**Product**
A 3.5-inch FPV racing quadcopter with a lit canopy, delivered ready to fly.

**Who needs it and why**
- A national air-sports federation buys by tender for its clubs' training and race evenings.
- Club volunteers do the repairs, so they need few kinds of spare part and ordinary hand tools.
- Spectators and judges must tell the craft apart at dusk and in sports halls.

**Volume**
- 1,000 a year.

**Targets**
- Fits 240 x 240 x 70 mm with the propellers turning and the battery on.
- Flying mass: 280 g at most.
- Full thrust: at least five times flying weight.
- Three minutes of racing a pack, at 150 W on average, with full-throttle bursts of a second or two.
- Takes 80 N up or down at any motor's foot without a lasting bend.
- Camera can be set from 20 to 50 degrees up, and keeps its setting when the craft is opened for service.
- Lights seen from above and from the stands, in a colour set for each pilot, using 10 W at most.
- A craft with a bent arm is repaired without soldering.
- The motors stop when the pilot disarms or the radio link is lost.

**Environment**
- Dry weather, grass and dust, 0 to 35 °C.
- Stands powered on the start grid for up to five minutes.

**Must work with**
- Club batteries: 4S, 14.8 V, 0.65 Ah, 120C, 30 x 58 x 24 mm, 73 g, XT30 connector.
- Three-blade propellers, 88.9 mm across: 1.5 mm pilot, two M2 screws 5 mm apart, hub 5 mm high.
- The clubs' digital video system. Transmitter: 29 x 30 x 14 mm, 22 g, 6 W, M2 holes on a 20 mm square. Camera: 14 mm wide, an M2 thread in each side.
- The clubs' 2.4 GHz radios.

---

**What the brief loads onto the craft**

At the 280 g limit the weight is 2.75 N. Five times that is 13.7 N, or 3.4 N a rotor. The crash case is 80 N at one motor's foot. A race takes 150 W x 0.05 h = 7.5 Wh, and the pack holds 14.8 V x 0.65 Ah = 9.6 Wh.

**Design decisions**

1. **Four open rotors round a narrow body.** The motors stand 127.4 mm apart across the craft and 114.8 mm along it. Between the left and right propeller discs that leaves 127.4 - 88.9 = 38.5 mm, and the canopy is 33.5 mm wide at most. The swept outline is 216 x 204 mm. Ducts would fit the 240 mm limit. But four rings of 92 mm diameter, 15 mm high and 1.5 mm thick, weigh about 31 g in plastic, which uses up the mass margin. The propellers stay unguarded.

2. **Battery below, lights above.** The pack would hide the lights if it sat on top. It hangs under the frame on a 3 mm rubber pad, held by a 12 mm strap. The strap passes between the front and rear arm roots, through a gap 13.6 mm wide and 3 mm high. The price is that the craft lands on its battery, where a stone or a crash can pierce bare soft cells and set them alight. So a stiff skid plate of 1.5 mm aluminium, 32 x 60 mm, lies under the pack, and the strap holds it by a notch on each side. Before release it must protect the pack in drop tests. The pack's sides and ends stay bare; whether they need guards too is open until crash tests settle it. The plate is loose, so it has to go back on with every pack.

3. **Separate arms, clamped between two plates.** A one-piece frame saves a plate and six screws, but one bent arm then means rebuilding the whole craft. Here a 2 mm main plate and a 1.5 mm clamp plate hold four 3 mm arms. One arm shape serves all corners; two of them lie turned over.

4. **7075-T6 aluminium for the frame.** Carbon laminate is lighter, at about 1.6 against 2.8 g/cm³. Aluminium wins because the frame is also the heat sink for the 6 W transmitter and for 1 W of LEDs on each arm, and because an overloaded arm bends where laminate splits.
   - The inner of the arm's two slots narrows toward the body, so that stress stays nearly even along it.
   - The weakest section is 43.8 mm from the motor and has 6.24 mm of metal left: 80 x 43.8 / (6.24 x 3² / 6) = 374 MPa, against a yield of about 500 MPa. The arm yields at about 107 N.

5. **Direct-drive motors with the magnets outside.** Ideal power for 3.4 N from an 88.9 mm disc is T^1.5 / √(2ρA) = 51 W. At an assumed efficiency of one half, the shaft needs 103 W. At 38,000 rpm that is 103 / 3,979 = 0.026 N m.
   - The 18 x 4 mm stator is wound for 3,450 rpm/V, or 2.8 mN m an ampere. It gives 0.04 N m at 15 A for bursts and 0.02 N m lasting.
   - At speed each magnet pulls outward with 0.00016 kg x 0.0099 m x 3,979² = 25 N. The magnets sit inside a steel ring, so this force presses them onto their seat.
   - Two flanged 2 x 5 x 2.5 mm bearings enter one straight bore from opposite ends, so one cut sets their alignment. A clip below the base keeps the rotor on, and an O-ring takes up the end play.

6. **A camera that keeps its tilt.** If the canopy's screws also clamped the camera, opening the craft would lose the setting. So the camera has its own two screws, inside the canopy, in two printed supports, and a 2.2 mm hole each side lets the key through. A wedge on each support stops the tilt at 15 and 55 degrees.

7. **Lights on the body and the arms.** There are 44 addressable LEDs under the canopy and 14 on each arm, 100 in all. At full white they take 100 x 15 mA x 5 V = 7.5 W. Smoked polycarbonate covers protect them and let the light out.

8. **Heat on the start grid.** No air flows through a standing craft. The transmitter sits on aluminium washers that lead heat through the press nuts into the main plate, and it sends at low power until the craft is armed. In flight, air passes along its fins from the nose window and the side arches.

9. **Current and wiring.** Full throttle takes 4 x 15 A plus about 2 A, or 62 A; the pack can give 0.65 x 120 = 78 A.
   - One control board on silicone grommets carries the gyro and four 20 A motor controllers.
   - Three 24 AWG wires from each motor run under the arm's LED board.
   - A cable tie through the main plate takes the pull of the battery leads.
   - The video antenna sits behind the tail, clear of the metal plates.

**Making 1,000 a year**

- Arms and plates: laser cut and black anodised. They are flat, so a change of shape needs no tool. The skid plate is tumbled before anodising, so that its edges don't cut the strap.
- Canopy and arm covers (1,000 and 4,000): injection moulded in polycarbonate, with walls of 1.2 and 1.1 mm and draft on the sides.
- Camera supports and antenna holder: printed in PETG. Their undercuts would need slides in a mould.
- Motor base, bell, flux ring and shaft (4,000 each): turned. Base and bell are then milled; the shaft is hardened and ground.
- Battery pad: die cut from self-adhesive EPDM.
- Control board and LED boards: FR4, with their parts reflowed.
- Bought: stators, magnets, bearings, propellers, camera, transmitter, receiver, antennas and M2 fasteners.

**Assembly**

1. Build and balance the rotors; fit bearings and stators to their bases; join them with O-ring, shim and clip.
2. Solder the wires to the control board while the motors are loose.
3. Press the nuts into the main plate, fit the board screws and tail standoffs, and clamp the arms.
4. Mount the control board, motors, receiver, antenna holder, transmitter and camera.
5. Tape on the arm LED boards, fit the top LED board, then snap and screw the arm covers on.
6. Test spin direction, video and failsafe without propellers.
7. Fit the canopy, then the propellers. The rear right one slides in under the receiver's antenna. Then stick the battery pad to the clamp plate, and strap the pack on with the skid plate under it.

**Changing an arm**

Take off its cover, peel off its LED board and undo four motor screws. The motor stays on its wires. The clamp plate must come down, and two of its screws also hold the transmitter, so the canopy and top LED board come up too.

**Check against the brief**

- Size 240 x 240 x 70 mm: met, 216 x 204 x 62.9 mm with the skid plate.
- Mass 280 g: likely, but to be weighed. The design figure is 248 g, and a piece-by-piece sum comes close to 258 g, both with 8 g for the skid plate, which leaves about 22 g.
- Thrust five times weight: to be tested. The motor has 0.04 N m for the 0.026 N m needed.
- Three minutes at 150 W: met by calculation from a full pack, with 78 % of it used. Five minutes on the grid with the lights at 10 W add 0.8 Wh, which makes 87 % before the transmitter's share. The whole standing draw, and what a pack yields at 0 °C, must be worked out before release.
- 80 N at a motor's foot: met for the arm, at 107 N. The clamped joint and the plates are to be tested.
- Camera 20 to 50 degrees: met, 15 to 55 degrees, and the setting survives taking the canopy off.
- Lights, 10 W: 7.5 W at the LEDs, met if their 5 V converter is at least 75 % efficient. The LEDs are addressable, but setting a pilot's colour isn't shown yet. Visibility from the stands is to be tested.
- Arm change without soldering: met, though slow. A new motor needs three solder joints.
- Few spares, ordinary tools: met. One arm, cover and motor serve all corners; a 1.3 mm hexagon key and a 4 mm spanner fit the screws and nuts.
- Stop on disarm or lost link: done in firmware, to be tested.
- Five minutes on the grid, at 35 °C: to be tested.
- Grass and dust: to be tested. The bearings are shielded, but the motors are open.
- Club interfaces: met for battery (30 x 58 x 24 mm, XT30), propeller (1.5 mm pilot, M2 at 5 mm), transmitter (M2 on 20 mm) and camera (14 mm, M2). The radios' protocol must be asked of the clubs.
- 1,000 a year: the processes suit it; printing and assembly hours are to be worked out.

**Trade-offs and open points**

- The XT30 is rated at 30 A and sees 62 A for a second or two. The mean is only 150 / 14.8 = 10 A, but contact heating needs a test. Unless the connector's maker allows such bursts, the firmware must cap the current, and the thrust must then be tested at that cap.
- There is no switch or fuse; unplugging the battery isolates the craft. The federation has still to be asked if it agrees.
- An arm probably rings near 160 Hz, which a rotor passes at 9,600 rpm. The rotors are balanced for that reason, and vibration at the gyro is to be tested.

design.py (build123d, millimetres) builds the pieces and their assembly, and ends with product, the parts list, where each made piece names the folder of its shop programs. Its other words: bodies: what moves as one, the first standing still; joins: how the copies of a body hold; joints: a tree, each at 0 in the pose drawn; stops: copies that meet at the end of a range; cables: drawn only; order: each copy with the way it comes from, and how far; show: about six seconds of the product at work; yearly: how many are made in a year; spec: the ratings, loads, sizes and flows of such a product; drives: what moves each axis; balances: it walks, flies, swims or balances; tolerances: datums, sizes and fits that matter, by piece. Part 1 of 2:

FILE: design.py
"""3.5-inch FPV racing quadcopter with a lit canopy. The nose points to -y, and +x is the craft's left."""
import functools
import math

from build123d import *


UP = (Align.CENTER, Align.CENTER, Align.MIN)
DOWN = (Align.CENTER, Align.CENTER, Align.MAX)
SIDES = (1, -1)

# Fasteners: M2 throughout
M2, M2_PITCH, M2_CLEAR = 2, 0.4, 2.2
HEAD_D, HEAD_H, KEY_AF = 3.5, 1.3, 1.3
NUT_AF, NUT_H, THIN_NUT_H, WASHER_D, WASHER_T = 4, 1.6, 1, 4, 0.3
SINK_D = 4.5  # ISO 10642
PRESS_NUT_D, PRESS_NUT_H, PRESS_SHANK_D, PRESS_SHANK_H = 4, 1, 3, 1.5
INSERT_D, INSERT_H, INSERT_HOLE_H = 3, 3, 3.6
POST_D, TAIL_POST_H = 3.5, 20  # over the knurl

# Battery, strap and pad
PACK_W, PACK_L, PACK_H, PACK_Y = 30, 58, 24, 3.3  # 4S 650 mAh
STRAP_W, STRAP_T = 12, 1
PAD_W, PAD_L, PAD_T, PAD_NOTCH = 28, 31, 3, 6
SKID_W, SKID_L, SKID_T, SKID_NECK = 32, 60, 1.5, 25  # under the pack; the neck lies in the strap

# Levels above the floor
CLAMP_T, ARM_T, MAIN_T = 1.5, 3, 2
Z_PACK = STRAP_T + SKID_T
Z_PAD = Z_PACK + PACK_H
Z_CLAMP = Z_PAD + PAD_T
Z_ARM = Z_CLAMP + CLAMP_T
Z_MOTOR = Z_ARM + ARM_T
Z_DECK = Z_MOTOR + MAIN_T

# Arms: x runs outward along the arm from the motor's axis
MOTOR_X, MOTOR_Y, ARM_ANGLE = 63.7, 57.4, 40
ARM_W, ARM_ROOT_W, ARM_FLARE = 9, 11.6, -53
ARM_NECK, ARM_EAR, ARM_TIP = -9.5, (-2, 13.2), (13.6, 5)
ROOT_GAP, ROOT_NEAR, ROOT_FAR = 0.1, 6.8, 14  # the roots meet at the centre line and leave a way for the strap
MOTOR_PCD, CLIP_HOLE, PAD_CROSS = 12, 6.6, (17, 3)  # a window under the motor takes its bearing's flange and its clip
ARM_SLOTS = [[(-14.5, 4.8), (-27, 4.8)], [(-30, 4.6), (-45, 2.6)]]  # x and width at each end; they narrow as the bending moment grows
ROOT_WINDOW, ROOT_WINDOW_D = (4.4, 10.4), 4
COVER_SCREW_X, ARM_SCREW_X = -55.5, -62.5
ARM_R, SLOT_R = 3, 1.2

# Plates, in the craft's coordinates; each point is x, y and its corner radius
WAIST, FC_EDGE, NOSE_W, NOSE_Y, TAIL_Y = 15.5, 16.5, 27, -47.5, 41.2
TAIL_POST, SUPPORT_FEET = (12, 38), [(9.8, -43.3), (9.8, -36.3)]
FC_Y, FC_PITCH = -15.7, 25.5  # whoop pattern, 25.5 x 25.5
VTX_Y, VTX_PITCH = 20, 20  # 20 x 20 pattern
PLATE_EAR, CLAMP_END = [(WAIST, 9.5, 8), (21.4, 17, 2.5), (16.2, 22.6, 2.5)], (7, 14.5, 6)
MAIN_WINDOWS = [(0, -39.5, 12, 8), (0, -23, 17, 18), (0, 0, 11, 12), (0, 20, 14, 12)]  # x, y, width, length
CLAMP_WINDOW, WINDOW_R = (22, 10), 2

# Motor 1804, 12 teeth and 14 poles: z runs up from the arm
BASE_T, BASE_LEG_W, BASE_HUB_D, BASE_STEP_D, BASE_TUBE_D = 2.2, 3.8, 9.6, 8.4, 7
BEARING_BORE, BEARING_D, BEARING_W, FLANGE_D, FLANGE_T = 2, 5, 2.5, 6.2, 0.6  # MF52ZZ
BALL_CIRCLE, BALL_D, INNER_RING_D = 3.4, 0.8, 2.9
STATOR_D, STATOR_H, STATOR_Z, TEETH = 18, 4, 3.5, 12
YOKE_D, TOOTH_W, SHOE_T, SLOT_W = 9, 1.3, 0.7, 1
COIL_W, COIL_H, COIL_TURNS = 2.3, 5.3, 6
POLES, AIR_GAP, MAGNET_W, GLUE = 14, 0.15, 3.6, 0.02
RING_D, RING_BORE, RING_Z, RING_H, RING_CHAMFER = 22.8, 21.2, 3.3, 5.1, 0.2
RING_PRESS, COMB_H, COMB_PLAY = 0.04, 1, 0.05  # the bell's spigot is pressed into the ring, and ends in a comb that spaces the magnets
PUTTY_H, PUTTY_T = 1.5, 1.1
BELL_RECESS_D, BELL_UNDER, BELL_RIM_Z, BELL_CHAMFER = 20.25, 8.5, 9, 0.4
SEAT_D, SEAT_Z = 10, 10.5
SPOKE_W, SPOKE_SPREAD, SPOKE_R = 0.6, 18, 0.8  # four pairs of spokes
SHAFT_D, SHAFT_PRESS, PILOT_D, PILOT_H = 2, 0.014, 1.5, 4  # T-mount: 1.5 pilot, two M2 at 5
JOURNAL_PLAY = 0.006  # the shaft slips into its bearings
SHAFT_SEAT_D, JOURNAL_D = SHAFT_D + SHAFT_PRESS, SHAFT_D - JOURNAL_PLAY
PROP_SCREW_PITCH = 5
COLLAR_D, SHAFT_END = 2.8, -2.6  # the shaft's collar stops the bell and stands on the upper bearing
O_RING_CORD, O_RING_ROOM, SHIM_D, SHIM_T = 0.6, 0.5, 3.2, 0.3  # the O-ring takes up the end play and preloads the bearings
CLIP_D, CLIP_T, GROOVE_D, GROOVE_W = 4, 0.4, 1.5, 0.5  # DIN 6799 1.5; it lies below the base, in the open
STATOR_TOP = STATOR_Z + STATOR_H
TUBE_TOP = STATOR_TOP - FLANGE_T
RING_TOP = RING_Z + RING_H
SPIGOT_D, COMB_Z = RING_BORE + RING_PRESS, STATOR_TOP - COMB_H
SHAFT_STEP, SHAFT_TOP, SHAFT_CHAMFER, BASE_CHAMFER = SEAT_Z, SEAT_Z + PILOT_H, 0.15, 0.2
SHIM_Z = -FLANGE_T - O_RING_ROOM - SHIM_T
GROOVE_Z = SHIM_Z - CLIP_T

# Propeller 3.5 x 2.5 x 3: z runs up from the seat
PROP_D, PROP_PITCH, BLADES, ROOT_ANGLE = 88.9, 63.5, 3, 31
HUB_D, HUB_H, HUB_BORE, HUB_HOLE, HUB_POCKET_D, HUB_POCKET_X = 10, 5, 1.55, M2_CLEAR, 2.2, 2.9
HUB_DRAFT, TRAILING_EDGE, CAMBER = 0.6, 0.15, 0.035
AEROFOIL = [(0, 0), (0.012, 0.3), (0.05, 0.6), (0.15, 0.9), (0.32, 1), (0.6, 0.78), (0.85, 0.36), (1, 0)]  # along the chord, and share of the thickness
BLADE_ROWS = [  # radius, leading edge, trailing edge, height at mid-chord, thickness
    (3, 3, -2.7, 2.5, 1.7), (6.5, 3.9, -3.5, 2.7, 1.5), (10, 4.5, -4.2, 3, 1.3), (15, 4.9, -4.7, 3.2, 1.1),
    (20, 5, -4.5, 3.3, 0.95), (25, 4.9, -4, 3.3, 0.8), (30, 4.5, -3.5, 3.2, 0.7), (35, 4, -3, 3.1, 0.6),
    (40, 3.4, -2.5, 3, 0.5), (PROP_D / 2 + 0.5, 2.7, -2.3, 3, 0.45)]
TIP_R = 3.5

# Rotors: name, side, end, hand (1 is anticlockwise from above), angle as it stands
ROTORS = [("front left", 1, -1, 1, 182), ("front right", -1, -1, -1, 261), ("rear right", -1, 1, 1, 238), ("rear left", 1, 1, -1, 134)]

# Arm cover, in the arm's coordinates: z runs up from the arm's top
COVER_W, COVER_TOP, COVER_HEM, COVER_WALL, COVER_DRAFT = 11.4, 4.4, -4.5, 1.1, 0.7
COVER_OUT, COVER_IN = -14, -52
COLLAR_L, COLLAR_PROUD = 1.5, 1.2
HUMP_ROWS = [(-15, 1.1, 0.6, 4.7), (COVER_IN, 5.4, 1.3, 10.4), (-58.4, 2.7, 1, 11.2)]  # x, half width at the roof and at the ridge, height
BOSS_D, BOSS_CORE_H = 5.3, 8
LIP_L, LIP_CATCH, LIP_PLAY = 3, 0.45, 0.05
LIP_TIP = -ARM_T - LIP_PLAY - LIP_CATCH
RIB_Y, RIB_T = 2.9, 1  # two ribs in the collar stand on the arm and keep the roof off the LEDs
COVER_UNDER = COVER_TOP - COVER_WALL

# Arm LED board
ARM_BOARD_X, ARM_BOARD_L, ARM_BOARD_W, ARM_BOARD_T = -33.5, 31, 8.8, 0.6
TAPE_L, TAPE_W, TAPE_T = 24, 1.8, 1.5
LED_PITCH, ARM_LED_X, ARM_LED_Y = 5, -20.5, 3
ARM_SOCKET_X = -45.3

# Canopy: z runs up from the main plate
CANOPY_WALL, CANOPY_DRAFT, TAIL_DRAFT = 1.2, 1, 3
EAVE, RIDGE, HEM, ARCH = 23, 24.2, 1.8, 9.7
CANOPY_PLAN = [(13.6, -59), (13.6, -4.5), (16.4, 11.5), (16.4, 40), (0, 42)]  # half outline at the eaves
ARCH_SPAN = (-35, -32.5, 7, 11)  # the sides are cut away over the control board
NOSE_BREAK, NOSE_ANGLE = -39.6, 46.5
PEAK_Y, PEAK = -21.5, [(13.8, 0), (11.4, 2.4), (0, 5.4)]  # across, and up the nose's slope from the eaves
WINDOW_W, WINDOW_L, WINDOW_DOWN = 21, 29, 12.2
BEVEL_W, BEVEL_H = 0.8, 0.35
NOSE_SCREW = (-43.5, 6.3)  # y and z of the screw in each side
RECESS_D, RECESS_Z, CANOPY_BOSS_D = 4.8, 22.7, 6.4
LUG, LUG_D, LUG_WALL = (10.8, -3.9), 3.8, 0.7

# Top LED board
TOP_BOARD_T = 0.8
TOP_BOARD_PLAN = [(12, -23, 1), (12, -16, 3), (9.7, -6.5, 3), (9.7, -1, 3), (13, 13, 3), (13, 33.5, 1), (14.8, 35, 1), (14.8, 40.6, 2), (4, 40.6, 1), (2.5, 36, 1)]
TOP_LED_Y, TOP_LED_PITCH = 30, 5.2
TOP_LED_ROWS = [(0, 5.6, 11.2)] * 3 + [(2.9, 8.4)] * 3 + [(2.9, 7.4)] * 2 + [(2.9, 8.4), (0, 5, 10)]
FEED_SOCKET, FRONT_SOCKET, REAR_SOCKET = (0, -19.5), (8, -19.5), (6, -3)  # underneath, their mouths toward the nose
CUSHION_W, CUSHION_L, CUSHION = 4, 10, (10.5, 19)  # one on each side, clear of the air that runs along the transmitter's fins

# Control board on its grommets; it lies square to the frame, and its gyro is turned by 45 degrees
FC_W, FC_T, FC_R, FC_HOLE, FC_TAB = 32, 1.2, 3, 3, (7, 19)
GROMMET_D, GROMMET_UNDER, GROMMET_OVER = 4.5, 2, 1.6
Z_FC = Z_DECK + THIN_NUT_H + GROMMET_UNDER
PHASE_PAD_X, PHASE_PITCH = 14.5, 3.5
PHASE_PAD_YS = [(k + 0.5) * PHASE_PITCH for k in range(3)]
SUPPLY_PAD, SUPPLY_HOLE = (2.8, 16.3), 2.2
VIDEO_SOCKET, LIGHT_SOCKET, RX_PAD, RX_PAD_PITCH = (-4.5, -13), (4, -13), (-7.4, 14.6), 1.2
RX_PADS = [(RX_PAD[0] + (k - 1.5) * RX_PAD_PITCH, RX_PAD[1]) for k in range(4)]
USB_Y = 5.4
CAP_D, CAP_L, CAP_LEADS, CAP_LEAD_D, CAP_HOLE, CAP_Y, CAP_RISE = 8, 12, 3.5, 0.6, 0.8, 12.4, 7
BEAD_D, PROCESSOR_H = 4, 1.7  # a bead of silicone beds the capacitor's free end on the processor
TIE, TIE_W, TIE_T, TIE_TOP = (8.9, 2.7), 1.8, 0.8, 9.5  # a cable tie through the main plate relieves the supply leads
TIE_GAP = 2.8
TIE_HOLES = [(TIE[0], TIE[1] + way * (TIE_GAP + TIE_T) / 2) for way in SIDES]

# Video transmitter and receiver
VTX_W, VTX_L, VTX_H, VTX_R, VTX_WASHER = 29, 30, 14, 4, 1
Z_VTX = Z_DECK + PRESS_NUT_H + VTX_WASHER
RX_W, RX_L, RX_H, RX_Y, RX_TAPE = 11, 14, 3, 33.5, 0.5

# Camera: nano size, 14 wide with an M2 hole in each side; its lens looks along -y
CAMERA_W, CAMERA_FRONT, CAMERA_BACK, CAMERA_TAP = 14, 2.5, 4.5, 3.6
LENS_D, LENS_L, GLASS_D = 12, 8.5, 9.6
PIVOT_Y, PIVOT_Z = -39.3, 9
TILT, TILT_RANGE = 35, (15, 55)

# Camera supports
SUPPORT_OUT = 16.3
SUPPORT_PROFILE = [(-46.5, 0), (-46.5, 9.7), (-39.5, 13), (-33.3, 8), (-33.3, 0)]
STOP_W = 2.4  # a wedge behind the camera ends its tilt both ways
SUPPORT_KEY_HOLE, SLOT_PLAY, MOUNT_PLAY = 4.3, 0.4, 0.2
CAMERA_SEAT = 10.7  # the camera screws' heads lie sunk in the cheeks, inside the canopy

# Antenna holder: z runs up from the main plate
SLEEVE_D, CHEEK_H = 5.7, 9
MOUNT_BORE = POST_D + 0.1  # drilled after printing; the sleeves slide on, and are caught between main plate and LED board
WING_W = 3.6  # a wing on each sleeve backs the canopy's wall against knocks
HOLDER_PLAN = [(12, 38), (12, 42), (10.5, 47), (7.5, 54), (7.5, 60)]
HOLDER_RING_D, HOLDER_RING_L, ANTENNA_Y, ANTENNA_Z, ANTENNA_RISE = 13, 6, 54, 10, 15
ANTENNA_D, ANTENNA_L, FLARE_ANGLE = 10.5, 9, 12
ANTENNA_GLUE = 0.15  # room for the adhesive, round the antenna and under it
STALK_D, STALK_FOOT, STALK_TIP = 1.4, (-6.5, 44.8, 5), (-20, 53.4, 24.2)
FERRULE_D, FERRULE_L = 3, 3.5  # the stalk's foot; its seat lets the U.FL plug through

# XT30 plugs
XT30_W, XT30_T, XT30_PITCH, XT30_PIN = 10.2, 5.2, 5, 2
XT30_GRIP, XT30_NOSE, XT30_RECESS, XT30_CUP = 4.5, 6, 1.5, 2


# ---------------------------------------------------------------- places and sketches

def slope(degrees):
    return math.tan(math.radians(degrees))


def polar(r, degrees):
    return r * math.cos(math.radians(degrees)), r * math.sin(math.radians(degrees))


def square(y, pitch):
    """Four holes on a square about the centre line."""
    return [(side * pitch / 2, y + end * pitch / 2) for end in (-1, 1) for side in SIDES]


def both(x, y):
    return [(side * x, y) for side in SIDES]


def mirrored(half):
    """A whole outline from its +x half."""
    return [*half, *((-p[0], *p[1:]) for p in reversed(half) if p[0])]


def arm_place(side, end, z=Z_MOTOR):
    heading = math.degrees(math.atan2(end * slope(ARM_ANGLE), side))
    return Location((side * MOTOR_X, end * MOTOR_Y, z), (0, 0, heading))


def on_arm(x, y):
    """A point of the craft in the rear left arm's coordinates."""
    return tuple((arm_place(1, 1).inverse() * Pos(x, y)).position)[:2]


ARM_SCREW = tuple((arm_place(1, 1) * Pos(ARM_SCREW_X, 0)).position)[:2]
ROOT_SCREW = (VTX_PITCH / 2, VTX_Y - VTX_PITCH / 2)
ARM_SCREWS = [(side * ARM_SCREW[0], end * ARM_SCREW[1]) for _, side, end, *_ in ROTORS]
ROOT_SCREWS = [(side * ROOT_SCREW[0], end * ROOT_SCREW[1]) for _, side, end, *_ in ROTORS]
FC_SCREWS, VTX_SCREWS = square(FC_Y, FC_PITCH), square(VTX_Y, VTX_PITCH)
PRESS_NUTS = ARM_SCREWS + ROOT_SCREWS + VTX_SCREWS[2:]
POSTS = both(*TAIL_POST)
SUPPORT_SCREWS = [(side * x, y) for side in SIDES for x, y in SUPPORT_FEET]
MOTOR_SCREWS = [polar(MOTOR_PCD / 2, 45 + 90 * k) for k in range(4)]
PROP_SCREWS = [(0, way * PROP_SCREW_PITCH / 2) for way in SIDES]


def rounded(points, plane=Plane.XY):
    """A face from points (x, y, corner radius)."""
    with BuildSketch() as sketch:
        Polygon(*[p[:2] for p in points], align=None)
        for x, y, r in points:
            if r:
                fillet(sketch.vertices().sort_by_distance((x, y, 0))[0], r)
    return plane * sketch.sketch.face()


def flat(points, plane=Plane.XY):
    return plane * Face(Wire.make_polygon(points))


def turned(points):
    """A half section (radius, z), to be revolved about z."""
    return flat(points, Plane.XZ)


def along_z(points, height):
    return dict(to_extrude=rounded(points), amount=height, dir=(0, 0, 1))


# ---------------------------------------------------------------- frame

def make_arm():
    """One piece for all four corners: two of them lie turned over."""
    half = [(ARM_FLARE - 4, ARM_ROOT_W / 2, 8), (ARM_FLARE + 1, ARM_W / 2, 6), (ARM_NECK, ARM_W / 2, 9), (*ARM_EAR, ARM_R), (*ARM_TIP, ARM_R)]
    heel = on_arm(0, ROOT_NEAR)
    to_heel = (-ARM_ROOT_W / 2 - heel[1]) / slope(-ARM_ANGLE)
    root = [(heel[0] + to_heel, -ARM_ROOT_W / 2, 3), (*on_arm(ROOT_GAP, ROOT_NEAR), 1), (*on_arm(ROOT_GAP, ROOT_FAR), 1), (on_arm(5, ROOT_FAR)[0], ARM_ROOT_W / 2, 6)]
    with BuildPart() as arm:
        extrude(**along_z([*half, *((x, -y, r) for x, y, r in reversed(half)), *root], ARM_T))
        with Locations(*MOTOR_SCREWS, (COVER_SCREW_X, 0), (ARM_SCREW_X, 0), on_arm(*ROOT_SCREW)):
            Hole(M2_CLEAR / 2)
        with Locations(on_arm(*ROOT_WINDOW)):
            Hole(ROOT_WINDOW_D / 2)
        with BuildSketch():
            Circle(CLIP_HOLE / 2)
            for angle in (0, 90):
                SlotOverall(*PAD_CROSS, rotation=angle)
            for ends in ARM_SLOTS:
                add(rounded([*((x, -width / 2, SLOT_R) for x, width in reversed(ends)), *((x, width / 2, SLOT_R) for x, width in ends)]))
        extrude(amount=ARM_T, mode=Mode.SUBTRACT)
    return arm.part


def make_main_plate():
    (_, root, blend), (x, y, r), _ = PLATE_EAR
    half = [(0, NOSE_Y, 60), (NOSE_W / 2, NOSE_Y + 1.5, 2), (FC_EDGE, -31, 10), (FC_EDGE, -22.4, 1.5), (x, -y, r), (FC_EDGE, -root, blend), (FC_EDGE, -1, 10),
            *PLATE_EAR[:2], (WAIST - 0.5, 23.5, 3), (WAIST - 0.5, TAIL_Y, 3)]
    with BuildPart() as plate:
        extrude(**along_z(mirrored(half), MAIN_T))
        with BuildSketch():
            for x, y, width, length in MAIN_WINDOWS:
                with Locations((x, y)):
                    RectangleRounded(width, length, WINDOW_R)
        extrude(amount=MAIN_T, mode=Mode.SUBTRACT)
        with Locations(*PRESS_NUTS):
            Hole(PRESS_SHANK_D / 2)
        with Locations(*POSTS, *SUPPORT_SCREWS, *TIE_HOLES):
            Hole(M2_CLEAR / 2)
        with Locations(*[Location((x, y, 0), (180, 0, 0)) for x, y in FC_SCREWS]):  # the heads lie flush, out of the strap's way
            CounterSinkHole(M2_CLEAR / 2, SINK_D / 2, counter_sink_angle=90)
    return plate.part


def make_clamp_plate():
    quarter = [*PLATE_EAR, CLAMP_END]
    with BuildPart() as plate:
        extrude(**along_z(mirrored([*((x, -y, r) for x, y, r in reversed(quarter)), *quarter]), CLAMP_T))
        with BuildSketch():
            RectangleRounded(*CLAMP_WINDOW, WINDOW_R)
        extrude(amount=CLAMP_T, mode=Mode.SUBTRACT)
        with Locations(*ARM_SCREWS, *ROOT_SCREWS):
            Hole(M2_CLEAR / 2)
    return plate.part


def pad_outline():
    """A cross that passes between the heads of the root screws."""
    x, y = (v - PAD_NOTCH / 2 for v in ROOT_SCREW)
    quarter = [(PAD_W / 2, y, 2), (x, y, 2), (x, PAD_L / 2 - 1, 2)]
    return mirrored([*((x, -y, r) for x, y, r in reversed(quarter)), *quarter])


def make_battery_pad():
    with BuildPart() as pad:
        extrude(**along_z(pad_outline(), PAD_T))
    return pad.part


def make_skid_plate():
    """It lies between the pack and the strap, which runs through its two notches."""
    front, rear, notch = PACK_Y - SKID_L / 2, PACK_Y + SKID_L / 2, STRAP_W / 2 + 1
    half = [(SKID_W / 2, front, 3), (SKID_W / 2, -notch, 1), (SKID_NECK / 2, -notch, 1), (SKID_NECK / 2, notch, 1), (SKID_W / 2, notch, 1), (SKID_W / 2, rear, 3)]
    with BuildPart() as plate:
        extrude(**along_z(mirrored(half), SKID_T))
    return plate.part


# ---------------------------------------------------------------- motor

def base_outline():
    """Four legs round a hub; the phase wires leave between two of them."""
    with BuildSketch() as sketch:
        Circle(BASE_HUB_D / 2)
        for angle in (45, 135):
            SlotCenterToCenter(MOTOR_PCD, BASE_LEG_W, rotation=angle)
        fillet([v for v in sketch.vertices() if abs(math.hypot(v.X, v.Y) - BASE_HUB_D / 2) < 0.01 and min(abs(v.X), abs(v.Y)) > 0.1], 1.7)
    return sketch.sketch.face()


def make_motor_base():
    """One straight bore takes both bearings, whose flanges stop on its two ends."""
    with BuildPart() as base:
        extrude(base_outline(), BASE_T)
        Cylinder(BASE_STEP_D / 2, STATOR_Z, align=UP)
        Cylinder(BASE_TUBE_D / 2 - GLUE, TUBE_TOP, align=UP)
        Hole(BEARING_D / 2)
        chamfer([e for e in base.edges().filter_by(GeomType.CIRCLE) if e.arc_center.Z == 0 and abs(e.radius - BEARING_D / 2) < 0.01], BASE_CHAMFER)
        chamfer(base.edges().group_by(Axis.Z)[-1], BASE_CHAMFER)
        with Locations(*MOTOR_SCREWS):
            Hole(M2 / 2)
    return base.part


def make_stator_core():
    with BuildPart() as core:
        with BuildSketch(Plane.XY.offset(STATOR_Z)):
            Circle(STATOR_D / 2)
            Circle(STATOR_D / 2 - SHOE_T, mode=Mode.SUBTRACT)
            with PolarLocations(STATOR_D / 2, TEETH, start_angle=180 / TEETH):
                Rectangle(4 * SHOE_T, SLOT_W, mode=Mode.SUBTRACT)
            with PolarLocations(STATOR_D / 2 - SHOE_T / 2, TEETH):
                Rectangle(STATOR_D / 3, TOOTH_W, align=(Align.MAX, Align.CENTER))
            Circle(YOKE_D / 2)
            Circle(BASE_TUBE_D / 2, mode=Mode.SUBTRACT)
        extrude(amount=STATOR_H)
    return core.part


def make_stator_winding():
    """A coil on each tooth, and the ring of cross-overs under them."""
    start, length, middle = YOKE_D / 2 + 0.2, 3.4, STATOR_Z + STATOR_H / 2
    pitch = length / COIL_TURNS
    with BuildPart() as coil:
        with BuildSketch(Plane.YZ.offset(start)):
            with Locations((0, middle)):
                SlotOverall(COIL_H - 0.3, COIL_W - 0.3, rotation=90)
        extrude(amount=length)
        for turn in range(COIL_TURNS):
            with BuildSketch(Plane.YZ.offset(start + turn * pitch)):
                with Locations((0, middle)):
                    SlotOverall(COIL_H, COIL_W, rotation=90)
            extrude(amount=0.7 * pitch)
        with Locations((0, 0, middle)):
            Box(STATOR_D, TOOTH_W, STATOR_H, mode=Mode.SUBTRACT)
    with BuildPart() as winding:
        with PolarLocations(0, TEETH):
            add(coil.part)
        with BuildSketch(Plane.XY.offset(middle - COIL_H / 2 - 0.2)):
            Circle(start + 1.4)
            Circle(start + 0.8, mode=Mode.SUBTRACT)
        extrude(amount=0.5)
    return winding.part


def make_bearing_outer():
    """The outer ring with its flange and shields."""
    with BuildPart() as ring:
        Cylinder(BEARING_D / 2, BEARING_W, align=UP)
        chamfer(ring.edges().filter_by(GeomType.CIRCLE).sort_by(Axis.Z)[-1], 0.1)
        Cylinder(FLANGE_D / 2, FLANGE_T, align=UP)
        Hole(INNER_RING_D / 2 + 0.1)
        with Locations((0, 0, BEARING_W / 2)):
            Torus(BALL_CIRCLE / 2, BALL_D / 2 + 0.01, mode=Mode.SUBTRACT)
    return ring.part


def make_bearing_inner():
    with BuildPart() as ring:
        Cylinder(INNER_RING_D / 2, BEARING_W, align=UP)
        with Locations((0, 0, BEARING_W / 2)):
            Torus(BALL_CIRCLE / 2, BALL_D / 2)
        Hole(BEARING_BORE / 2)
    return ring.part


def make_tube(outside, bore, height):
    with BuildPart() as tube:
        Cylinder(outside / 2, height, align=UP)
        Hole(bore / 2)
    return tube.part


def bell_window(first, last):
    """The opening between two spokes, at their angles."""
    with BuildSketch() as sketch:
        Circle(BELL_RECESS_D / 2 - 0.05)
        Circle(SEAT_D / 2, mode=Mode.SUBTRACT)
        Polygon((0, 0), polar(RING_D, first), polar(RING_D, last), align=None, mode=Mode.INTERSECT)
        for angle in (first, last):
            Rectangle(2 * RING_D, SPOKE_W, rotation=angle, mode=Mode.SUBTRACT)
        corners = [v for v in sketch.vertices() if abs(v.Y) > 0.01]
        fillet(corners, SPOKE_R)
    return sketch.sketch.face()


BELL_WINDOWS = [(-SPOKE_SPREAD, SPOKE_SPREAD), (SPOKE_SPREAD, 90 - SPOKE_SPREAD)]


def make_motor_bell():
    bore, rim, spigot, recess = SHAFT_D / 2, RING_D / 2, SPIGOT_D / 2, BELL_RECESS_D / 2
    with BuildPart() as bell:
        revolve(turned([(bore, BELL_UNDER + SHAFT_CHAMFER), (bore + SHAFT_CHAMFER, BELL_UNDER), (recess, BELL_UNDER), (recess, COMB_Z), (spigot, COMB_Z), (spigot, RING_TOP),
                        (rim, RING_TOP), (rim, BELL_RIM_Z - BELL_CHAMFER), (rim - BELL_CHAMFER, BELL_RIM_Z), (SEAT_D / 2, SEAT_Z), (bore, SEAT_Z)]), Axis.Z)
        with BuildSketch(Plane.XY.offset(COMB_Z)):
            with PolarLocations(recess, POLES):
                Rectangle(MAGNET_W, MAGNET_W + COMB_PLAY)
        extrude(amount=COMB_H, mode=Mode.SUBTRACT)
        with BuildSketch():
            with PolarLocations(0, 4):
                add([bell_window(*angles) for angles in BELL_WINDOWS])
        extrude(amount=SEAT_Z, mode=Mode.SUBTRACT)
        with Locations(*PROP_SCREWS):
            Hole(M2 / 2)
    return bell.part


def make_flux_ring():
    with BuildPart() as ring:
        with Locations((0, 0, RING_Z)):
            Cylinder(RING_D / 2, RING_H, align=UP)
        chamfer(ring.edges().sort_by(Axis.Z)[0], RING_CHAMFER)
        Hole(RING_BORE / 2)
        chamfer(ring.edges().group_by(Axis.Z)[-1].sort_by(SortBy.RADIUS)[0], RING_CHAMFER)
    return ring.part


def make_magnet():
    with BuildPart() as magnet:
        with BuildSketch(Plane.XY.offset(STATOR_Z)):
            Circle(RING_BORE / 2 - GLUE)
            Circle(STATOR_D / 2 + AIR_GAP, mode=Mode.SUBTRACT)
            Rectangle(RING_D, MAGNET_W, align=(Align.MIN, Align.CENTER), mode=Mode.INTERSECT)
        extrude(amount=STATOR_H)
    return magnet.part


def make_putty():
    """A dab between two magnets; its size and place are found for each rotor on the balancing machine."""
    with BuildPart() as putty:
        with BuildSketch(Plane.XY.offset(STATOR_Z)):
            Circle(RING_BORE / 2)
            Circle(RING_BORE / 2 - PUTTY_T, mode=Mode.SUBTRACT)
            Polygon((0, 0), polar(RING_D, 0), polar(RING_D, 360 / POLES), align=None, mode=Mode.INTERSECT)
            for angle in (0, 360 / POLES):
                Rectangle(2 * RING_D, MAGNET_W, rotation=angle, mode=Mode.SUBTRACT)
        extrude(amount=PUTTY_H)
    return putty.part


def make_motor_shaft():
    """A journal for the bearings, a collar, a press seat for the bell with a cone to lead it in, and the propeller's pilot."""
    journal, collar, seat, pilot = JOURNAL_D / 2, COLLAR_D / 2, SHAFT_SEAT_D / 2, PILOT_D / 2
    with BuildPart() as shaft:
        revolve(turned([(0, SHAFT_END), (journal, SHAFT_END), (journal, STATOR_TOP), (collar, STATOR_TOP), (collar, BELL_UNDER), (seat, BELL_UNDER),
                        (seat, SHAFT_STEP - seat + pilot), (pilot, SHAFT_STEP), (pilot, SHAFT_TOP), (0, SHAFT_TOP)]), Axis.Z)
        ends = shaft.edges().filter_by(GeomType.CIRCLE).group_by(Axis.Z)
        chamfer([*ends[0], *ends[-1]], SHAFT_CHAMFER)
        with Locations((0, 0, GROOVE_Z)):
            add(make_tube(SHAFT_D + 1, GROOVE_D, GROOVE_W), mode=Mode.SUBTRACT)
    return shaft.part


def make_o_ring():
    with BuildPart() as ring:
        Torus((SHAFT_D + O_RING_CORD) / 2, O_RING_CORD / 2)
    return ring.part


def make_clip():
    with BuildPart() as clip:
        with BuildSketch():
            Circle(CLIP_D / 2)
            Circle(GROOVE_D / 2, mode=Mode.SUBTRACT)
            Polygon((0, 0.55), (0.5, 0.6), (CLIP_D / 2, 1.2), (CLIP_D / 2, -1.2), (0.5, -0.6), (0, -0.55), align=None, mode=Mode.SUBTRACT)
        extrude(amount=CLIP_T)
    return clip.part


# ---------------------------------------------------------------- propellers

def camber_line(row, t):
    """The blade's mid-surface (y, z) in one row; t is 0 at the leading edge and 1 at the trailing edge."""
    r, lead, trail, height, _ = row
    rise = min(PROP_PITCH / (2 * math.pi * r), slope(ROOT_ANGLE))
    chord = lead - trail
    return lead - t * chord, height + (0.5 - t) * chord * rise + 4 * CAMBER * chord * t * (1 - t)


def blade_section(row):
    """An aerofoil with a round nose and a thin trailing edge."""
    def skin(way):
        for t, share in AEROFOIL:
            y, z = camber_line(row, t)
            yield y, z + way * (share * (row[4] - TRAILING_EDGE * t) + TRAILING_EDGE * t) / 2

    upper, lower = (list(skin(way)) for way in SIDES)
    with BuildSketch(Plane.YZ.offset(row[0])) as section:
        with BuildLine():
            Spline(*upper)
            Spline(*lower)
            Line(upper[-1], lower[-1])
        make_face()
    return section.sketch.face()


@functools.cache
def make_propeller_ccw():
    tip, taper = PROP_D / 2, HUB_H * slope(HUB_DRAFT)
    with BuildPart() as blade:
        loft([blade_section(row) for row in BLADE_ROWS])
        extrude(**along_z([(0, -8, 0), (tip - 0.1, -8, 0), (tip - 0.1, 2.3, TIP_R), (tip - 9, 5.5, 0), (0, 8, 0)], 2 * HUB_H), mode=Mode.INTERSECT)
    with BuildPart() as propeller:
        Cone(HUB_D / 2, HUB_D / 2 - taper, HUB_H, align=UP)
        with PolarLocations(0, BLADES):
            add(blade.part)
        Hole(HUB_BORE / 2)
        with Locations(*PROP_SCREWS):
            Cone(HUB_HOLE / 2 + taper, HUB_HOLE / 2, HUB_H, align=UP, mode=Mode.SUBTRACT)
        with Locations(*both(HUB_POCKET_X, 0)):
            Cone(HUB_POCKET_D / 2, HUB_POCKET_D / 2 - 0.1, HUB_H - 1.2, align=UP, mode=Mode.SUBTRACT)
    return propeller.part


def make_propeller_cw():
    with BuildPart() as propeller:
        add(make_propeller_ccw())
        mirror(about=Plane.XZ, mode=Mode.REPLACE)
    return propeller.part


# ---------------------------------------------------------------- arm cover

def channel(x, half, top, hem, radius):
    """The cover's section across the arm, drafted down to its hem."""
    foot = half + (top - hem) * slope(COVER_DRAFT)
    return rounded([(-foot, hem, 0), (foot, hem, 0), (half, top, radius), (-half, top, radius)], Plane.YZ.offset(x))


def hump_section(x, half, ridge, top, wall=0):
    low, half, ridge = COVER_UNDER - wall, half - 1.05 * wall, max(ridge - 0.7 * wall, 0.1)
    return flat([(-half - 0.05, low), (half + 0.05, low), (half, COVER_TOP - 0.05), (ridge, top - wall), (-ridge, top - wall), (-half, COVER_TOP - 0.05)], Plane.YZ.offset(x))


def across(points):
    """A prism across the arm, from points (x, z)."""
    return dict(to_extrude=flat(points, Plane.XZ), amount=2 * COVER_W, both=True)


def cover_end():
    """The way out for the wires: the side walls stop here, and the hump runs on over them."""
    return across([(COVER_IN + 0.4, COVER_HEM), (COVER_IN, COVER_UNDER), (COVER_IN - 30, COVER_UNDER), (COVER_IN - 30, COVER_HEM)])


@functools.cache
def cover_body():
    """The cover's outside, still solid."""
    x_end, *_, top = HUMP_ROWS[-1]
    crown, lean = COVER_TOP + COLLAR_PROUD, 0.12
    with BuildPart() as body:
        extrude(channel(COVER_OUT, COVER_W / 2 + COLLAR_PROUD, crown, COVER_HEM, 1.5), COLLAR_L, dir=(-1, 0, 0))
        extrude(**across([(COVER_OUT, COVER_HEM), (COVER_OUT - lean, crown), (COVER_OUT - COLLAR_L + lean, crown), (COVER_OUT - COLLAR_L, COVER_HEM)]), mode=Mode.INTERSECT)
        extrude(channel(COVER_IN, COVER_W / 2, COVER_TOP, COVER_HEM, 0.7), COVER_OUT - COVER_IN - COLLAR_L / 2, dir=(1, 0, 0))
        extrude(**cover_end(), mode=Mode.SUBTRACT)
        loft([hump_section(*row) for row in HUMP_ROWS], ruled=True)
        extrude(**across([(x_end, COVER_TOP), (x_end + 0.6, top + 1), (x_end, top + 1)]), mode=Mode.SUBTRACT)
    return body.part


@functools.cache
def cover_room():
    """The channel for arm, wires and board, and the hollow of the hump."""
    first, last = HUMP_ROWS[:2]
    shallow, deep = ([a + (b - a) * part for a, b in zip(first, last)] for part in (0.25, 0.995))
    with BuildPart() as room:
        loft([hump_section(*shallow, COVER_WALL), hump_section(*deep, COVER_WALL)], ruled=True)
        extrude(**across([(deep[0], COVER_UNDER), (deep[0] + 0.4, deep[-1]), (COVER_IN, deep[-1]), (COVER_IN, COVER_UNDER)]), mode=Mode.SUBTRACT)
        extrude(channel(COVER_IN - 0.2, COVER_W / 2 - COVER_WALL, COVER_UNDER, COVER_HEM - 1, 0.2), -COVER_IN + 10, dir=(1, 0, 0))
    return room.part


def make_arm_cover():
    catch, wall = ARM_W / 2 - LIP_CATCH, COVER_W / 2 - 0.4
    root = LIP_TIP + wall - catch
    lip = [(catch, LIP_TIP), (catch, LIP_TIP - 0.2), (catch + 0.65, COVER_HEM), (wall, COVER_HEM), (wall, root)]  # it snaps under the arm, with a slope for going on and one for coming off
    rib = [(RIB_Y - RIB_T / 2, 0), (RIB_Y + RIB_T / 2, 0), (RIB_Y + RIB_T / 2 + 0.05, COVER_UNDER), (RIB_Y - RIB_T / 2 - 0.05, COVER_UNDER)]
    with BuildPart() as cover:
        add(cover_body())
        add(cover_room(), mode=Mode.SUBTRACT)
        with Locations((COVER_SCREW_X, 0)):
            Cone(BOSS_D / 2 - 0.1, BOSS_D / 2, COVER_UNDER, align=UP)
            Cylinder(INSERT_D / 2, INSERT_H, align=UP, mode=Mode.SUBTRACT)
            Cone(INSERT_D / 2 - 0.2, INSERT_D / 2 - 0.5, BOSS_CORE_H, align=UP, mode=Mode.SUBTRACT)
        for side in SIDES:
            for profile in (lip, rib):
                extrude(flat([(side * y, z) for y, z in profile], Plane.YZ.offset(COVER_OUT - 0.2)), LIP_L - 0.2, dir=(-1, 0, 0))
    return cover.part


# ---------------------------------------------------------------- canopy

NOSE_PLANE = Plane((0, NOSE_BREAK, EAVE), x_dir=(1, 0, 0), z_dir=(0, -math.sin(math.radians(NOSE_ANGLE)), math.cos(math.radians(NOSE_ANGLE))))
SIDE_HOLES = [NOSE_SCREW, (PIVOT_Y, PIVOT_Z)]  # the second lets a key through to the camera screw
HEM_LINE = [(-80, HEM), (ARCH_SPAN[0], HEM), (ARCH_SPAN[1], ARCH), (ARCH_SPAN[2], ARCH), (ARCH_SPAN[3], HEM), (70, HEM)]


def canopy_side(z):
    """The outside of the nose's side wall at that height."""
    return CANOPY_PLAN[0][0] + (EAVE - z) * slope(CANOPY_DRAFT)


def tail_side(z):
    """The outside of the tail's side wall at that height."""
    return CANOPY_PLAN[-2][0] + (EAVE - z) * slope(CANOPY_DRAFT)


@functools.cache
def canopy_body(wall=0):
    """The canopy's outside; with a wall, the room in it, which is open at the tail."""
    def plan(z):
        out, back = (EAVE - z) * slope(CANOPY_DRAFT) - wall, (EAVE - z) * slope(TAIL_DRAFT) + 3 * wall
        return flat([(x, y, z) for x, y in mirrored([(x and x + out, y + back * (y >= CANOPY_PLAN[-2][1])) for x, y in CANOPY_PLAN])])

    reach, fall = CANOPY_PLAN[-2][0] + 2, (RIDGE - EAVE) / CANOPY_PLAN[0][0]
    apex = Vector(0, PEAK_Y, RIDGE - wall - 0.05)
    brow = [NOSE_PLANE.from_local_coords((x, v, 0)) - Vector(0, 0, wall) for x, v in mirrored([(0, -3), *PEAK])]
    with BuildPart() as body:
        extrude(flat(mirrored([(reach, -1), (reach, RIDGE - wall - reach * fall), (0, RIDGE - wall)]), Plane.XZ), 70, both=True)
        loft([flat([apex + (p - apex) * 1.2 for p in brow]), Vertex(*apex)], ruled=True)
        loft([plan(-1), plan(RIDGE + 8)], ruled=True, mode=Mode.INTERSECT)
        split(bisect_by=NOSE_PLANE.offset(-wall), keep=Keep.BOTTOM)
    return body.part


def under_hem():
    with BuildPart() as below:
        extrude(flat([*HEM_LINE, (HEM_LINE[-1][0], -20), (HEM_LINE[0][0], -20)], Plane.YZ), 40, both=True)
    return below.part


def window_outline(depth, grow=0):
    with BuildSketch() as sketch:
        with Locations((0, -WINDOW_DOWN)):
            SlotOverall(WINDOW_L + 2 * grow, WINDOW_W + 2 * grow, rotation=90)
    return NOSE_PLANE.offset(-depth) * sketch.sketch.face()


def canopy_window():
    """The opening under its bevel."""
    with BuildPart() as window:
        extrude(window_outline(BEVEL_H), BEVEL_H - CANOPY_WALL - 0.05, dir=NOSE_PLANE.z_dir)
    return window.part


def window_bevel():
    with BuildPart() as bevel:
        loft([window_outline(BEVEL_H), window_outline(-BEVEL_H, 2 * BEVEL_W)], ruled=True)
    return bevel.part


def make_canopy():
    board_top = TAIL_POST_H + TOP_BOARD_T
    with BuildPart() as inside:  # bosses and lugs that hold the LED board down
        for place, d in ((TAIL_POST, CANOPY_BOSS_D), (LUG, LUG_D)):
            with Locations(*[(x, y, board_top) for x, y in both(*place)]):
                Cone(d / 2, d / 2 + 0.1, RIDGE - board_top, align=UP)
        with Locations(*[(x, y, board_top) for x, y in both(*LUG)]):
            Cone(LUG_D / 2 - LUG_WALL, LUG_D / 2 - LUG_WALL - 0.1, RIDGE - board_top, align=UP, mode=Mode.SUBTRACT)
        add(canopy_body(CANOPY_WALL / 4), mode=Mode.INTERSECT)
        add(canopy_body(), mode=Mode.INTERSECT)
    with BuildPart() as canopy:
        add(canopy_body())
        add([canopy_body(CANOPY_WALL), under_hem(), canopy_window(), window_bevel()], mode=Mode.SUBTRACT)
        add(inside.part)
        with Locations(*[(x, y, RECESS_Z) for x, y in both(*TAIL_POST)]):
            Cone(RECESS_D / 2, RECESS_D / 2 + 0.2, 2, align=UP, mode=Mode.SUBTRACT)
            Hole(M2_CLEAR / 2, 3)
        with Locations(*[Location((0, *at), (0, 90, 0)) for at in SIDE_HOLES]):
            Hole(M2_CLEAR / 2)
    return canopy.part


# ---------------------------------------------------------------- printed mounts

NOSE_INSERT_X = canopy_side(NOSE_SCREW[1] + INSERT_D / 2) - CANOPY_WALL


def tilt_stop():
    """The wedge's two faces lie on the camera's back at the two ends of its range."""
    low, high = TILT_RANGE
    behind, below = polar(CAMERA_BACK / math.cos(math.radians(high - low) / 2), (low + high) / 2)
    y, z = PIVOT_Y + behind, PIVOT_Z - below
    back = SUPPORT_PROFILE[-1][0]
    return [(y - z * slope(low), 0), (y, z), (back, z + (back - y) / slope(high)), (back, 0)]


@functools.cache
def make_camera_support_left():
    """A cheek for the camera and a guard outside, with the canopy's wall in the slot between them."""
    top = max(z for _, z in SUPPORT_PROFILE) + 1
    with BuildPart() as support:
        extrude(flat(SUPPORT_PROFILE, Plane.YZ.offset(CAMERA_W / 2)), SUPPORT_OUT - CAMERA_W / 2, dir=(1, 0, 0))
        extrude(flat(tilt_stop(), Plane.YZ.offset(CAMERA_W / 2)), STOP_W, dir=(-1, 0, 0))
        outside, floor = canopy_side(HEM) + SLOT_PLAY, HEM - SLOT_PLAY
        slot = [(canopy_side(floor) - CANOPY_WALL, floor), (outside, floor), (outside, top), (canopy_side(top) - CANOPY_WALL, top)]
        extrude(flat(slot, Plane.XZ), 60, both=True, mode=Mode.SUBTRACT)
        with BuildSketch(Plane.YZ.offset(outside)):  # both screws pass through the guard
            SlotCenterPoint((Vector(NOSE_SCREW) + Vector(PIVOT_Y, PIVOT_Z)) / 2, NOSE_SCREW, SUPPORT_KEY_HOLE)
        extrude(amount=SUPPORT_OUT - outside, mode=Mode.SUBTRACT)
        with Locations(Location((outside, PIVOT_Y, PIVOT_Z), (0, 90, 0))):
            CounterBoreHole(M2_CLEAR / 2, SUPPORT_KEY_HOLE / 2, outside - CAMERA_SEAT)
        with Locations(Location((NOSE_INSERT_X - INSERT_HOLE_H - 0.5, *NOSE_SCREW), (0, 90, 0))):
            Cylinder(INSERT_D / 2, INSERT_HOLE_H + 1, align=UP, mode=Mode.SUBTRACT)
        with Locations(*SUPPORT_FEET):
            Cylinder(INSERT_D / 2, INSERT_HOLE_H, align=UP, mode=Mode.SUBTRACT)
    return support.part


def make_camera_support_right():
    with BuildPart() as support:
        add(make_camera_support_left())
        mirror(about=Plane.YZ, mode=Mode.REPLACE)
    return support.part


ANTENNA_PLACE = Location((0, ANTENNA_Y, ANTENNA_Z), (ANTENNA_RISE - 90, 0, 0))
STALK_WAY = Vector(STALK_TIP) - Vector(STALK_FOOT)
STALK_PLACE = Plane(STALK_FOOT, x_dir=Vector(0, 0, 1).cross(STALK_WAY), z_dir=STALK_WAY).location


def make_antenna_holder():
    x, y = polar(HOLDER_RING_D / 2 - 0.02, -FLARE_ANGLE)
    with BuildPart() as flare:  # the ring's flanks run down into the cheeks
        extrude(flat(mirrored([(x, y), (x + (HOLDER_RING_D / 2 - y) * slope(FLARE_ANGLE), HOLDER_RING_D / 2)]), Plane(ANTENNA_PLACE)), HOLDER_RING_L, dir=Plane(ANTENNA_PLACE).z_dir)
        extrude(flat(mirrored(HOLDER_PLAN)), TAIL_POST_H, dir=(0, 0, 1), mode=Mode.INTERSECT)
    with BuildPart() as holder:
        extrude(flat(mirrored(HOLDER_PLAN)), 2, dir=(0, 0, 1))
        with Locations(*both(*TAIL_POST)):
            Cylinder(SLEEVE_D / 2, TAIL_POST_H, align=UP)
        for side in SIDES:  # cheeks from the sleeves to the ring
            outer = [(side * x, y) for x, y in HOLDER_PLAN]
            inner = [(side * x, y) for x, y in ((4, HOLDER_PLAN[-1][1]), (4, 43), (9.5, HOLDER_PLAN[0][1]))]
            extrude(flat(outer + inner), CHEEK_H, dir=(0, 0, 1))
            wing = [(TAIL_POST[0], 0), *((tail_side(z) - CANOPY_WALL, z) for z in (0, CHEEK_H)), (TAIL_POST[0], CHEEK_H)]
            extrude(flat([(side * x, z) for x, z in wing], Plane.XZ.offset(-TAIL_POST[1])), WING_W / 2, both=True)
        with Locations((0, ANTENNA_Y + 3, 0)):
            Box(9, 4, CHEEK_H, align=UP)
        add(flare.part)
        with Locations(ANTENNA_PLACE):
            Cylinder(HOLDER_RING_D / 2, HOLDER_RING_L, align=UP)
        with Locations(ANTENNA_PLACE * Pos(0, 0, -ANTENNA_GLUE)):
            Cylinder(ANTENNA_D / 2 + ANTENNA_GLUE, 2 * ANTENNA_L, align=UP, mode=Mode.SUBTRACT)
            Cylinder(ANTENNA_D / 2 - 1, 5, align=DOWN, mode=Mode.SUBTRACT)
        with Locations(*both(*TAIL_POST)):
            Hole(MOUNT_BORE / 2)
        with Locations(STALK_PLACE):
            Hole((FERRULE_D + MOUNT_PLAY) / 2)
    return holder.part


# ---------------------------------------------------------------- boards

def make_arm_led_board():
    with BuildPart() as board:
        with BuildSketch():
            with Locations((ARM_BOARD_X, 0)):
                RectangleRounded(ARM_BOARD_L, ARM_BOARD_W, 1)
        extrude(amount=ARM_BOARD_T)
    return board.part


def make_top_led_board():
    with BuildPart() as board:
        extrude(**along_z(mirrored(TOP_BOARD_PLAN), TOP_BOARD_T))
        with Locations(*both(*TAIL_POST)):
            Hole(M2_CLEAR / 2)
    return board.part

def make_control_board():
    half = FC_W / 2
    with BuildPart() as board:
        extrude(**along_z(mirrored([(half, -half, FC_R), (half, half, FC_R), (FC_TAB[0], half, 1), (*FC_TAB, 1)]), FC_T))
        with Locations(*square(0, FC_PITCH)):
            Hole(FC_HOLE / 2)
        with Locations(*both(CAP_LEADS / 2, CAP_Y)):
            Hole(CAP_HOLE / 2)
        with Locations(*both(*SUPPLY_PAD)):
            Hole(SUPPLY_HOLE / 2)
    return board.part


# ---------------------------------------------------------------- bought parts

@functools.cache
def make_screw(length):
    """Button head with a hexagon socket, as the trade sells it in M2."""
    with BuildPart() as screw:
        with BuildSketch(Plane.XZ):
            with BuildLine():
                Polyline((1, HEAD_H), (0, HEAD_H), (0, -length), (M2 / 2 - 0.2, -length), (M2 / 2, 0.2 - length), (M2 / 2, 0), (HEAD_D / 2, 0), (HEAD_D / 2, 0.25))
                RadiusArc((HEAD_D / 2, 0.25), (1, HEAD_H), -1.8)
            make_face()
        revolve(axis=Axis.Z)
        with BuildSketch(Plane.XY.offset(HEAD_H)):
            RegularPolygon(KEY_AF / 2, 6, major_radius=False)
        extrude(amount=-0.9, mode=Mode.SUBTRACT)
    return screw.part


def make_countersunk_screw(length):
    """ISO 10642; the length takes in the head."""
    with BuildPart() as screw:
        revolve(turned([(0, 0), (0, -length), (M2 / 2 - 0.2, -length), (M2 / 2, 0.2 - length), (M2 / 2, (M2 - SINK_D) / 2), (SINK_D / 2, 0)]), Axis.Z)
        with BuildSketch():
            RegularPolygon(KEY_AF / 2, 6, major_radius=False)
        extrude(amount=-0.9, mode=Mode.SUBTRACT)
    return screw.part


def make_nut(height):
    with BuildPart() as nut:
        with BuildSketch():
            RegularPolygon(NUT_AF / 2, 6, major_radius=False)
        extrude(amount=height)
        Hole(M2 / 2)
    return nut.part


def make_press_nut():
    with BuildPart() as nut:
        Cylinder(PRESS_NUT_D / 2, PRESS_NUT_H, align=UP)
        Cylinder(PRESS_SHANK_D / 2, PRESS_SHANK_H, align=DOWN)
        Hole(M2 / 2)
    return nut.part


def make_standoff(height):
    with BuildPart() as standoff:
        Cylinder(POST_D / 2, height, align=UP)
        chamfer(standoff.edges().filter_by(GeomType.CIRCLE), 0.2)
        Hole(M2 / 2)
    return standoff.part


def make_grommet():
    with BuildPart() as grommet:
        Cylinder(GROMMET_D / 2, GROMMET_UNDER, align=DOWN)
        Cylinder(FC_HOLE / 2, FC_T, align=UP)
        with Locations((0, 0, FC_T)):
            Cylinder(GROMMET_D / 2, GROMMET_OVER, align=UP)
        Hole(M2 / 2 + 0.02)
    return grommet.part


def make_slab(width, length, height):
    with BuildPart() as slab:
        Box(width, length, height, align=UP)
    return slab.part


def make_camera():
    with BuildPart() as camera:
        with BuildSketch(Plane.XZ.offset(-CAMERA_BACK)):
            RectangleRounded(CAMERA_W, CAMERA_W, 1.2)
        extrude(amount=CAMERA_BACK + CAMERA_FRONT)
        with Locations(Location((0, -CAMERA_FRONT, 0), (90, 0, 0))):
            Cone(LENS_D / 2 + 0.3, LENS_D / 2 - 1, 3, align=UP)
            Cylinder(LENS_D / 2 - 1.5, LENS_L, align=UP)
        with Locations(Location((0, -CAMERA_FRONT - LENS_L, 0), (90, 0, 0))):
            Cylinder(LENS_D / 2, 3.5, align=DOWN)
            Cylinder(GLASS_D / 2, 1, align=DOWN, mode=Mode.SUBTRACT)
        chamfer(camera.edges().group_by(Axis.Y)[0], 0.3)
        with Locations(*[Location((side * CAMERA_W / 2, 0, 0), (0, side * 90, 0)) for side in SIDES]):
            Cylinder(M2 / 2, CAMERA_TAP, align=DOWN, mode=Mode.SUBTRACT)
    return camera.part


def make_lens():
    front = -CAMERA_FRONT - LENS_L
    with BuildPart() as lens:
        with BuildSketch():
            with BuildLine():
                Polyline((0, front - 0.4), (0, front + 1), (GLASS_D / 2, front + 1), (GLASS_D / 2, front + 0.6))
                TangentArc((0, front - 0.4), (GLASS_D / 2, front + 0.6), tangent=(1, 0))
            make_face()
        revolve(axis=Axis.Y)
    return lens.part


def make_transmitter():
    """A board between two halves of a finned case."""
    with BuildPart() as case:
        with BuildSketch():
            RectangleRounded(VTX_W, VTX_L, VTX_R)
        extrude(amount=VTX_H)
        with BuildSketch(Plane.XY.offset(VTX_H / 2 - 0.8)):
            Rectangle(VTX_W + 2, VTX_L + 2)
            RectangleRounded(VTX_W - 1, VTX_L - 1, VTX_R - 0.5, mode=Mode.SUBTRACT)
        extrude(amount=1.6, mode=Mode.SUBTRACT)
        with Locations((0, 0, VTX_H)):
            with GridLocations(2.4, 0, 6, 1):
                Box(1.2, VTX_L, 2, align=DOWN, mode=Mode.SUBTRACT)
        with Locations(*square(0, VTX_PITCH)):
            Hole(M2_CLEAR / 2)
    return case.part


def make_receiver():
    with BuildPart() as receiver:
        Box(RX_W, RX_L, RX_H, align=DOWN)
        fillet(receiver.edges().filter_by(Axis.Y), 1)
    return receiver.part


def make_video_antenna():
    with BuildPart() as antenna:
        Cylinder(ANTENNA_D / 2, ANTENNA_L, align=UP)
        fillet(antenna.edges().sort_by(Axis.Z)[-1], 1.5)
        Cone(2, ANTENNA_D / 2 - 1.2, 4.5, align=DOWN)
    return antenna.part


def make_receiver_antenna():
    with BuildPart() as antenna:
        Cylinder(FERRULE_D / 2, FERRULE_L, align=UP)
        Cylinder(STALK_D / 2, STALK_WAY.length, align=UP)
        with Locations((0, 0, STALK_WAY.length)):
            Sphere(STALK_D / 2 + 0.1)
        with Locations(Location((0, 0, STALK_WAY.length), (0, -75, 0))):
            Cylinder(STALK_D / 2 - 0.2, 1.8, align=UP)
    return antenna.part


def make_capacitor():
    """It lies over the board; its leads are bent down into two holes."""
    with BuildPart() as capacitor:
        with Locations(Location((0, -3, CAP_RISE), (90, 0, 0))):
            Cylinder(CAP_D / 2, CAP_L, align=UP)
        fillet(capacitor.edges().filter_by(GeomType.CIRCLE), 0.6)
        for side in SIDES:
            x = side * CAP_LEADS / 2
            with BuildLine() as lead:
                FilletPolyline((x, 0, -FC_T - 0.6), (x, 0, CAP_RISE), (x, -3.5, CAP_RISE), radius=1.2)
            with BuildSketch(Plane(lead.line @ 0, z_dir=lead.line % 0)):
                Circle(CAP_LEAD_D / 2)
            sweep(path=lead.line)
    return capacitor.part


def make_bead():
    with BuildPart() as bead:
        with Locations((0, 0, PROCESSOR_H)):
            Cylinder(BEAD_D / 2, CAP_RISE - CAP_D / 4 - PROCESSOR_H, align=UP)
        with Locations(Location((0, 0, CAP_RISE), (90, 0, 0))):
            Cylinder(CAP_D / 2, CAP_L, mode=Mode.SUBTRACT)
    return bead.part


def make_cable_tie():
    """Closed round the two leads and the plate's web, with its tail cut off."""
    inside = [(TIE_GAP / 2, -MAIN_T, 0.1), (TIE_GAP / 2, TIE_TOP, 1.3), (-TIE_GAP / 2, TIE_TOP, 1.3), (-TIE_GAP / 2, -MAIN_T, 0.1)]
    outside = [(y + math.copysign(TIE_T, y), z + math.copysign(TIE_T, z), r + TIE_T) for y, z, r in inside]
    with BuildPart() as tie:
        extrude(rounded(outside, Plane.YZ), TIE_W / 2, both=True)
        with Locations((0, 0, TIE_TOP)):
            Box(3.2, 3.2, 2.4, align=UP)
        extrude(rounded(inside, Plane.YZ), 2 * TIE_W, both=True, mode=Mode.SUBTRACT)
    return tie.part


def make_battery():
    with BuildPart() as pack:
        Box(PACK_W, PACK_L, PACK_H, align=UP)
        fillet(pack.edges(), 3)
    return pack.part


def make_strap():
    """Round the skid plate, the pack and the clamp plate, with its buckle and doubled tail on the left."""
    inside = mirrored([(PACK_W / 2, STRAP_T, 2.5), (PACK_W / 2, Z_PAD, 0), (WAIST, Z_CLAMP, 0), (WAIST, Z_ARM, 0.1)])
    outside = [(x + math.copysign(STRAP_T, x), z + (STRAP_T if z > STRAP_T else -STRAP_T), r + STRAP_T) for x, z, r in inside]
    with BuildPart() as strap:
        extrude(rounded(outside, Plane.XZ), STRAP_W / 2, both=True)
        extrude(rounded([(WAIST, 8, 0), (WAIST + 3, 8, 1), (WAIST + 4.7, Z_ARM - 1, 2), (WAIST, Z_ARM - 1, 0)], Plane.XZ), STRAP_W / 2, both=True)
        with Locations((WAIST + 2.6, 0, Z_ARM - 4)):
            Box(3.6, STRAP_W + 4, 4)
        extrude(rounded(inside, Plane.XZ), STRAP_W, both=True, mode=Mode.SUBTRACT)
    return strap.part


def xt30_contacts(x):
    return Locations(*[Location((x, way * XT30_PITCH / 2, 0), (0, 90, 0)) for way in SIDES])


def xt30_body(length):
    """A housing along +x, with a ribbed grip and two solder cups in a recess at its back."""
    with BuildPart() as body:
        with BuildSketch(Plane.YZ):
            RectangleRounded(XT30_W, XT30_T, 0.9)
        extrude(amount=length)
        for rib in range(3):
            with BuildSketch(Plane.YZ.offset(0.8 + 1.1 * rib)):
                Rectangle(XT30_W + 1, XT30_T + 1)
                RectangleRounded(XT30_W - 0.5, XT30_T - 0.5, 0.7, mode=Mode.SUBTRACT)
            extrude(amount=0.7, mode=Mode.SUBTRACT)
        with BuildSketch(Plane.YZ):
            RectangleRounded(XT30_W - 1.2, XT30_T - 1.2, 0.6)
        extrude(amount=XT30_RECESS, mode=Mode.SUBTRACT)
        with xt30_contacts(XT30_RECESS):
            Cylinder(1.4, XT30_RECESS + XT30_CUP, align=DOWN)
    return body.part


def xt30_lobes(size):
    """A square lobe for plus and a round one for minus."""
    with BuildSketch(Plane.YZ.offset(XT30_GRIP)) as lobes:
        Rectangle(XT30_PITCH, size / 2)
        with Locations((XT30_PITCH / 2, 0)):
            RectangleRounded(size, size, 0.6)
        with Locations((-XT30_PITCH / 2, 0)):
            Circle(size / 2)
    return lobes.sketch.face()


def make_xt30_plug():
    """XT30U-M: a shroud round two pins."""
    with BuildPart() as plug:
        add(xt30_body(XT30_GRIP + XT30_NOSE))
        extrude(xt30_lobes(XT30_T - 1.2), XT30_NOSE, mode=Mode.SUBTRACT)
        with xt30_contacts(XT30_GRIP):
            Cylinder(XT30_PIN / 2, XT30_NOSE - 0.8, align=UP)
    return plug.part


def make_xt30_socket():
    """XT30U-F: a nose that goes into the shroud one way only."""
    with BuildPart() as socket:
        add(xt30_body(XT30_GRIP))
        extrude(xt30_lobes(XT30_T - 1.3), XT30_NOSE)
        with xt30_contacts(XT30_GRIP):
            Cylinder(XT30_PIN / 2, XT30_NOSE, align=UP, mode=Mode.SUBTRACT)
    return socket.part


# ---------------------------------------------------------------- assembly

FLIP = Rot(180, 0, 0)
ARMS = [arm_place(side, end) for _, side, end, *_ in ROTORS]
SPINS = [Location((side * MOTOR_X, end * MOTOR_Y, Z_MOTOR), (0, 0, angle)) for _, side, end, _, angle in ROTORS]
BEARINGS = (Pos(0, 0, -FLANGE_T), Pos(0, 0, STATOR_TOP) * FLIP)
DECK = Pos(0, 0, Z_DECK)
CAMERA_PLACE = Location((0, PIVOT_Y, Z_DECK + PIVOT_Z), (-TILT, 0, 0))
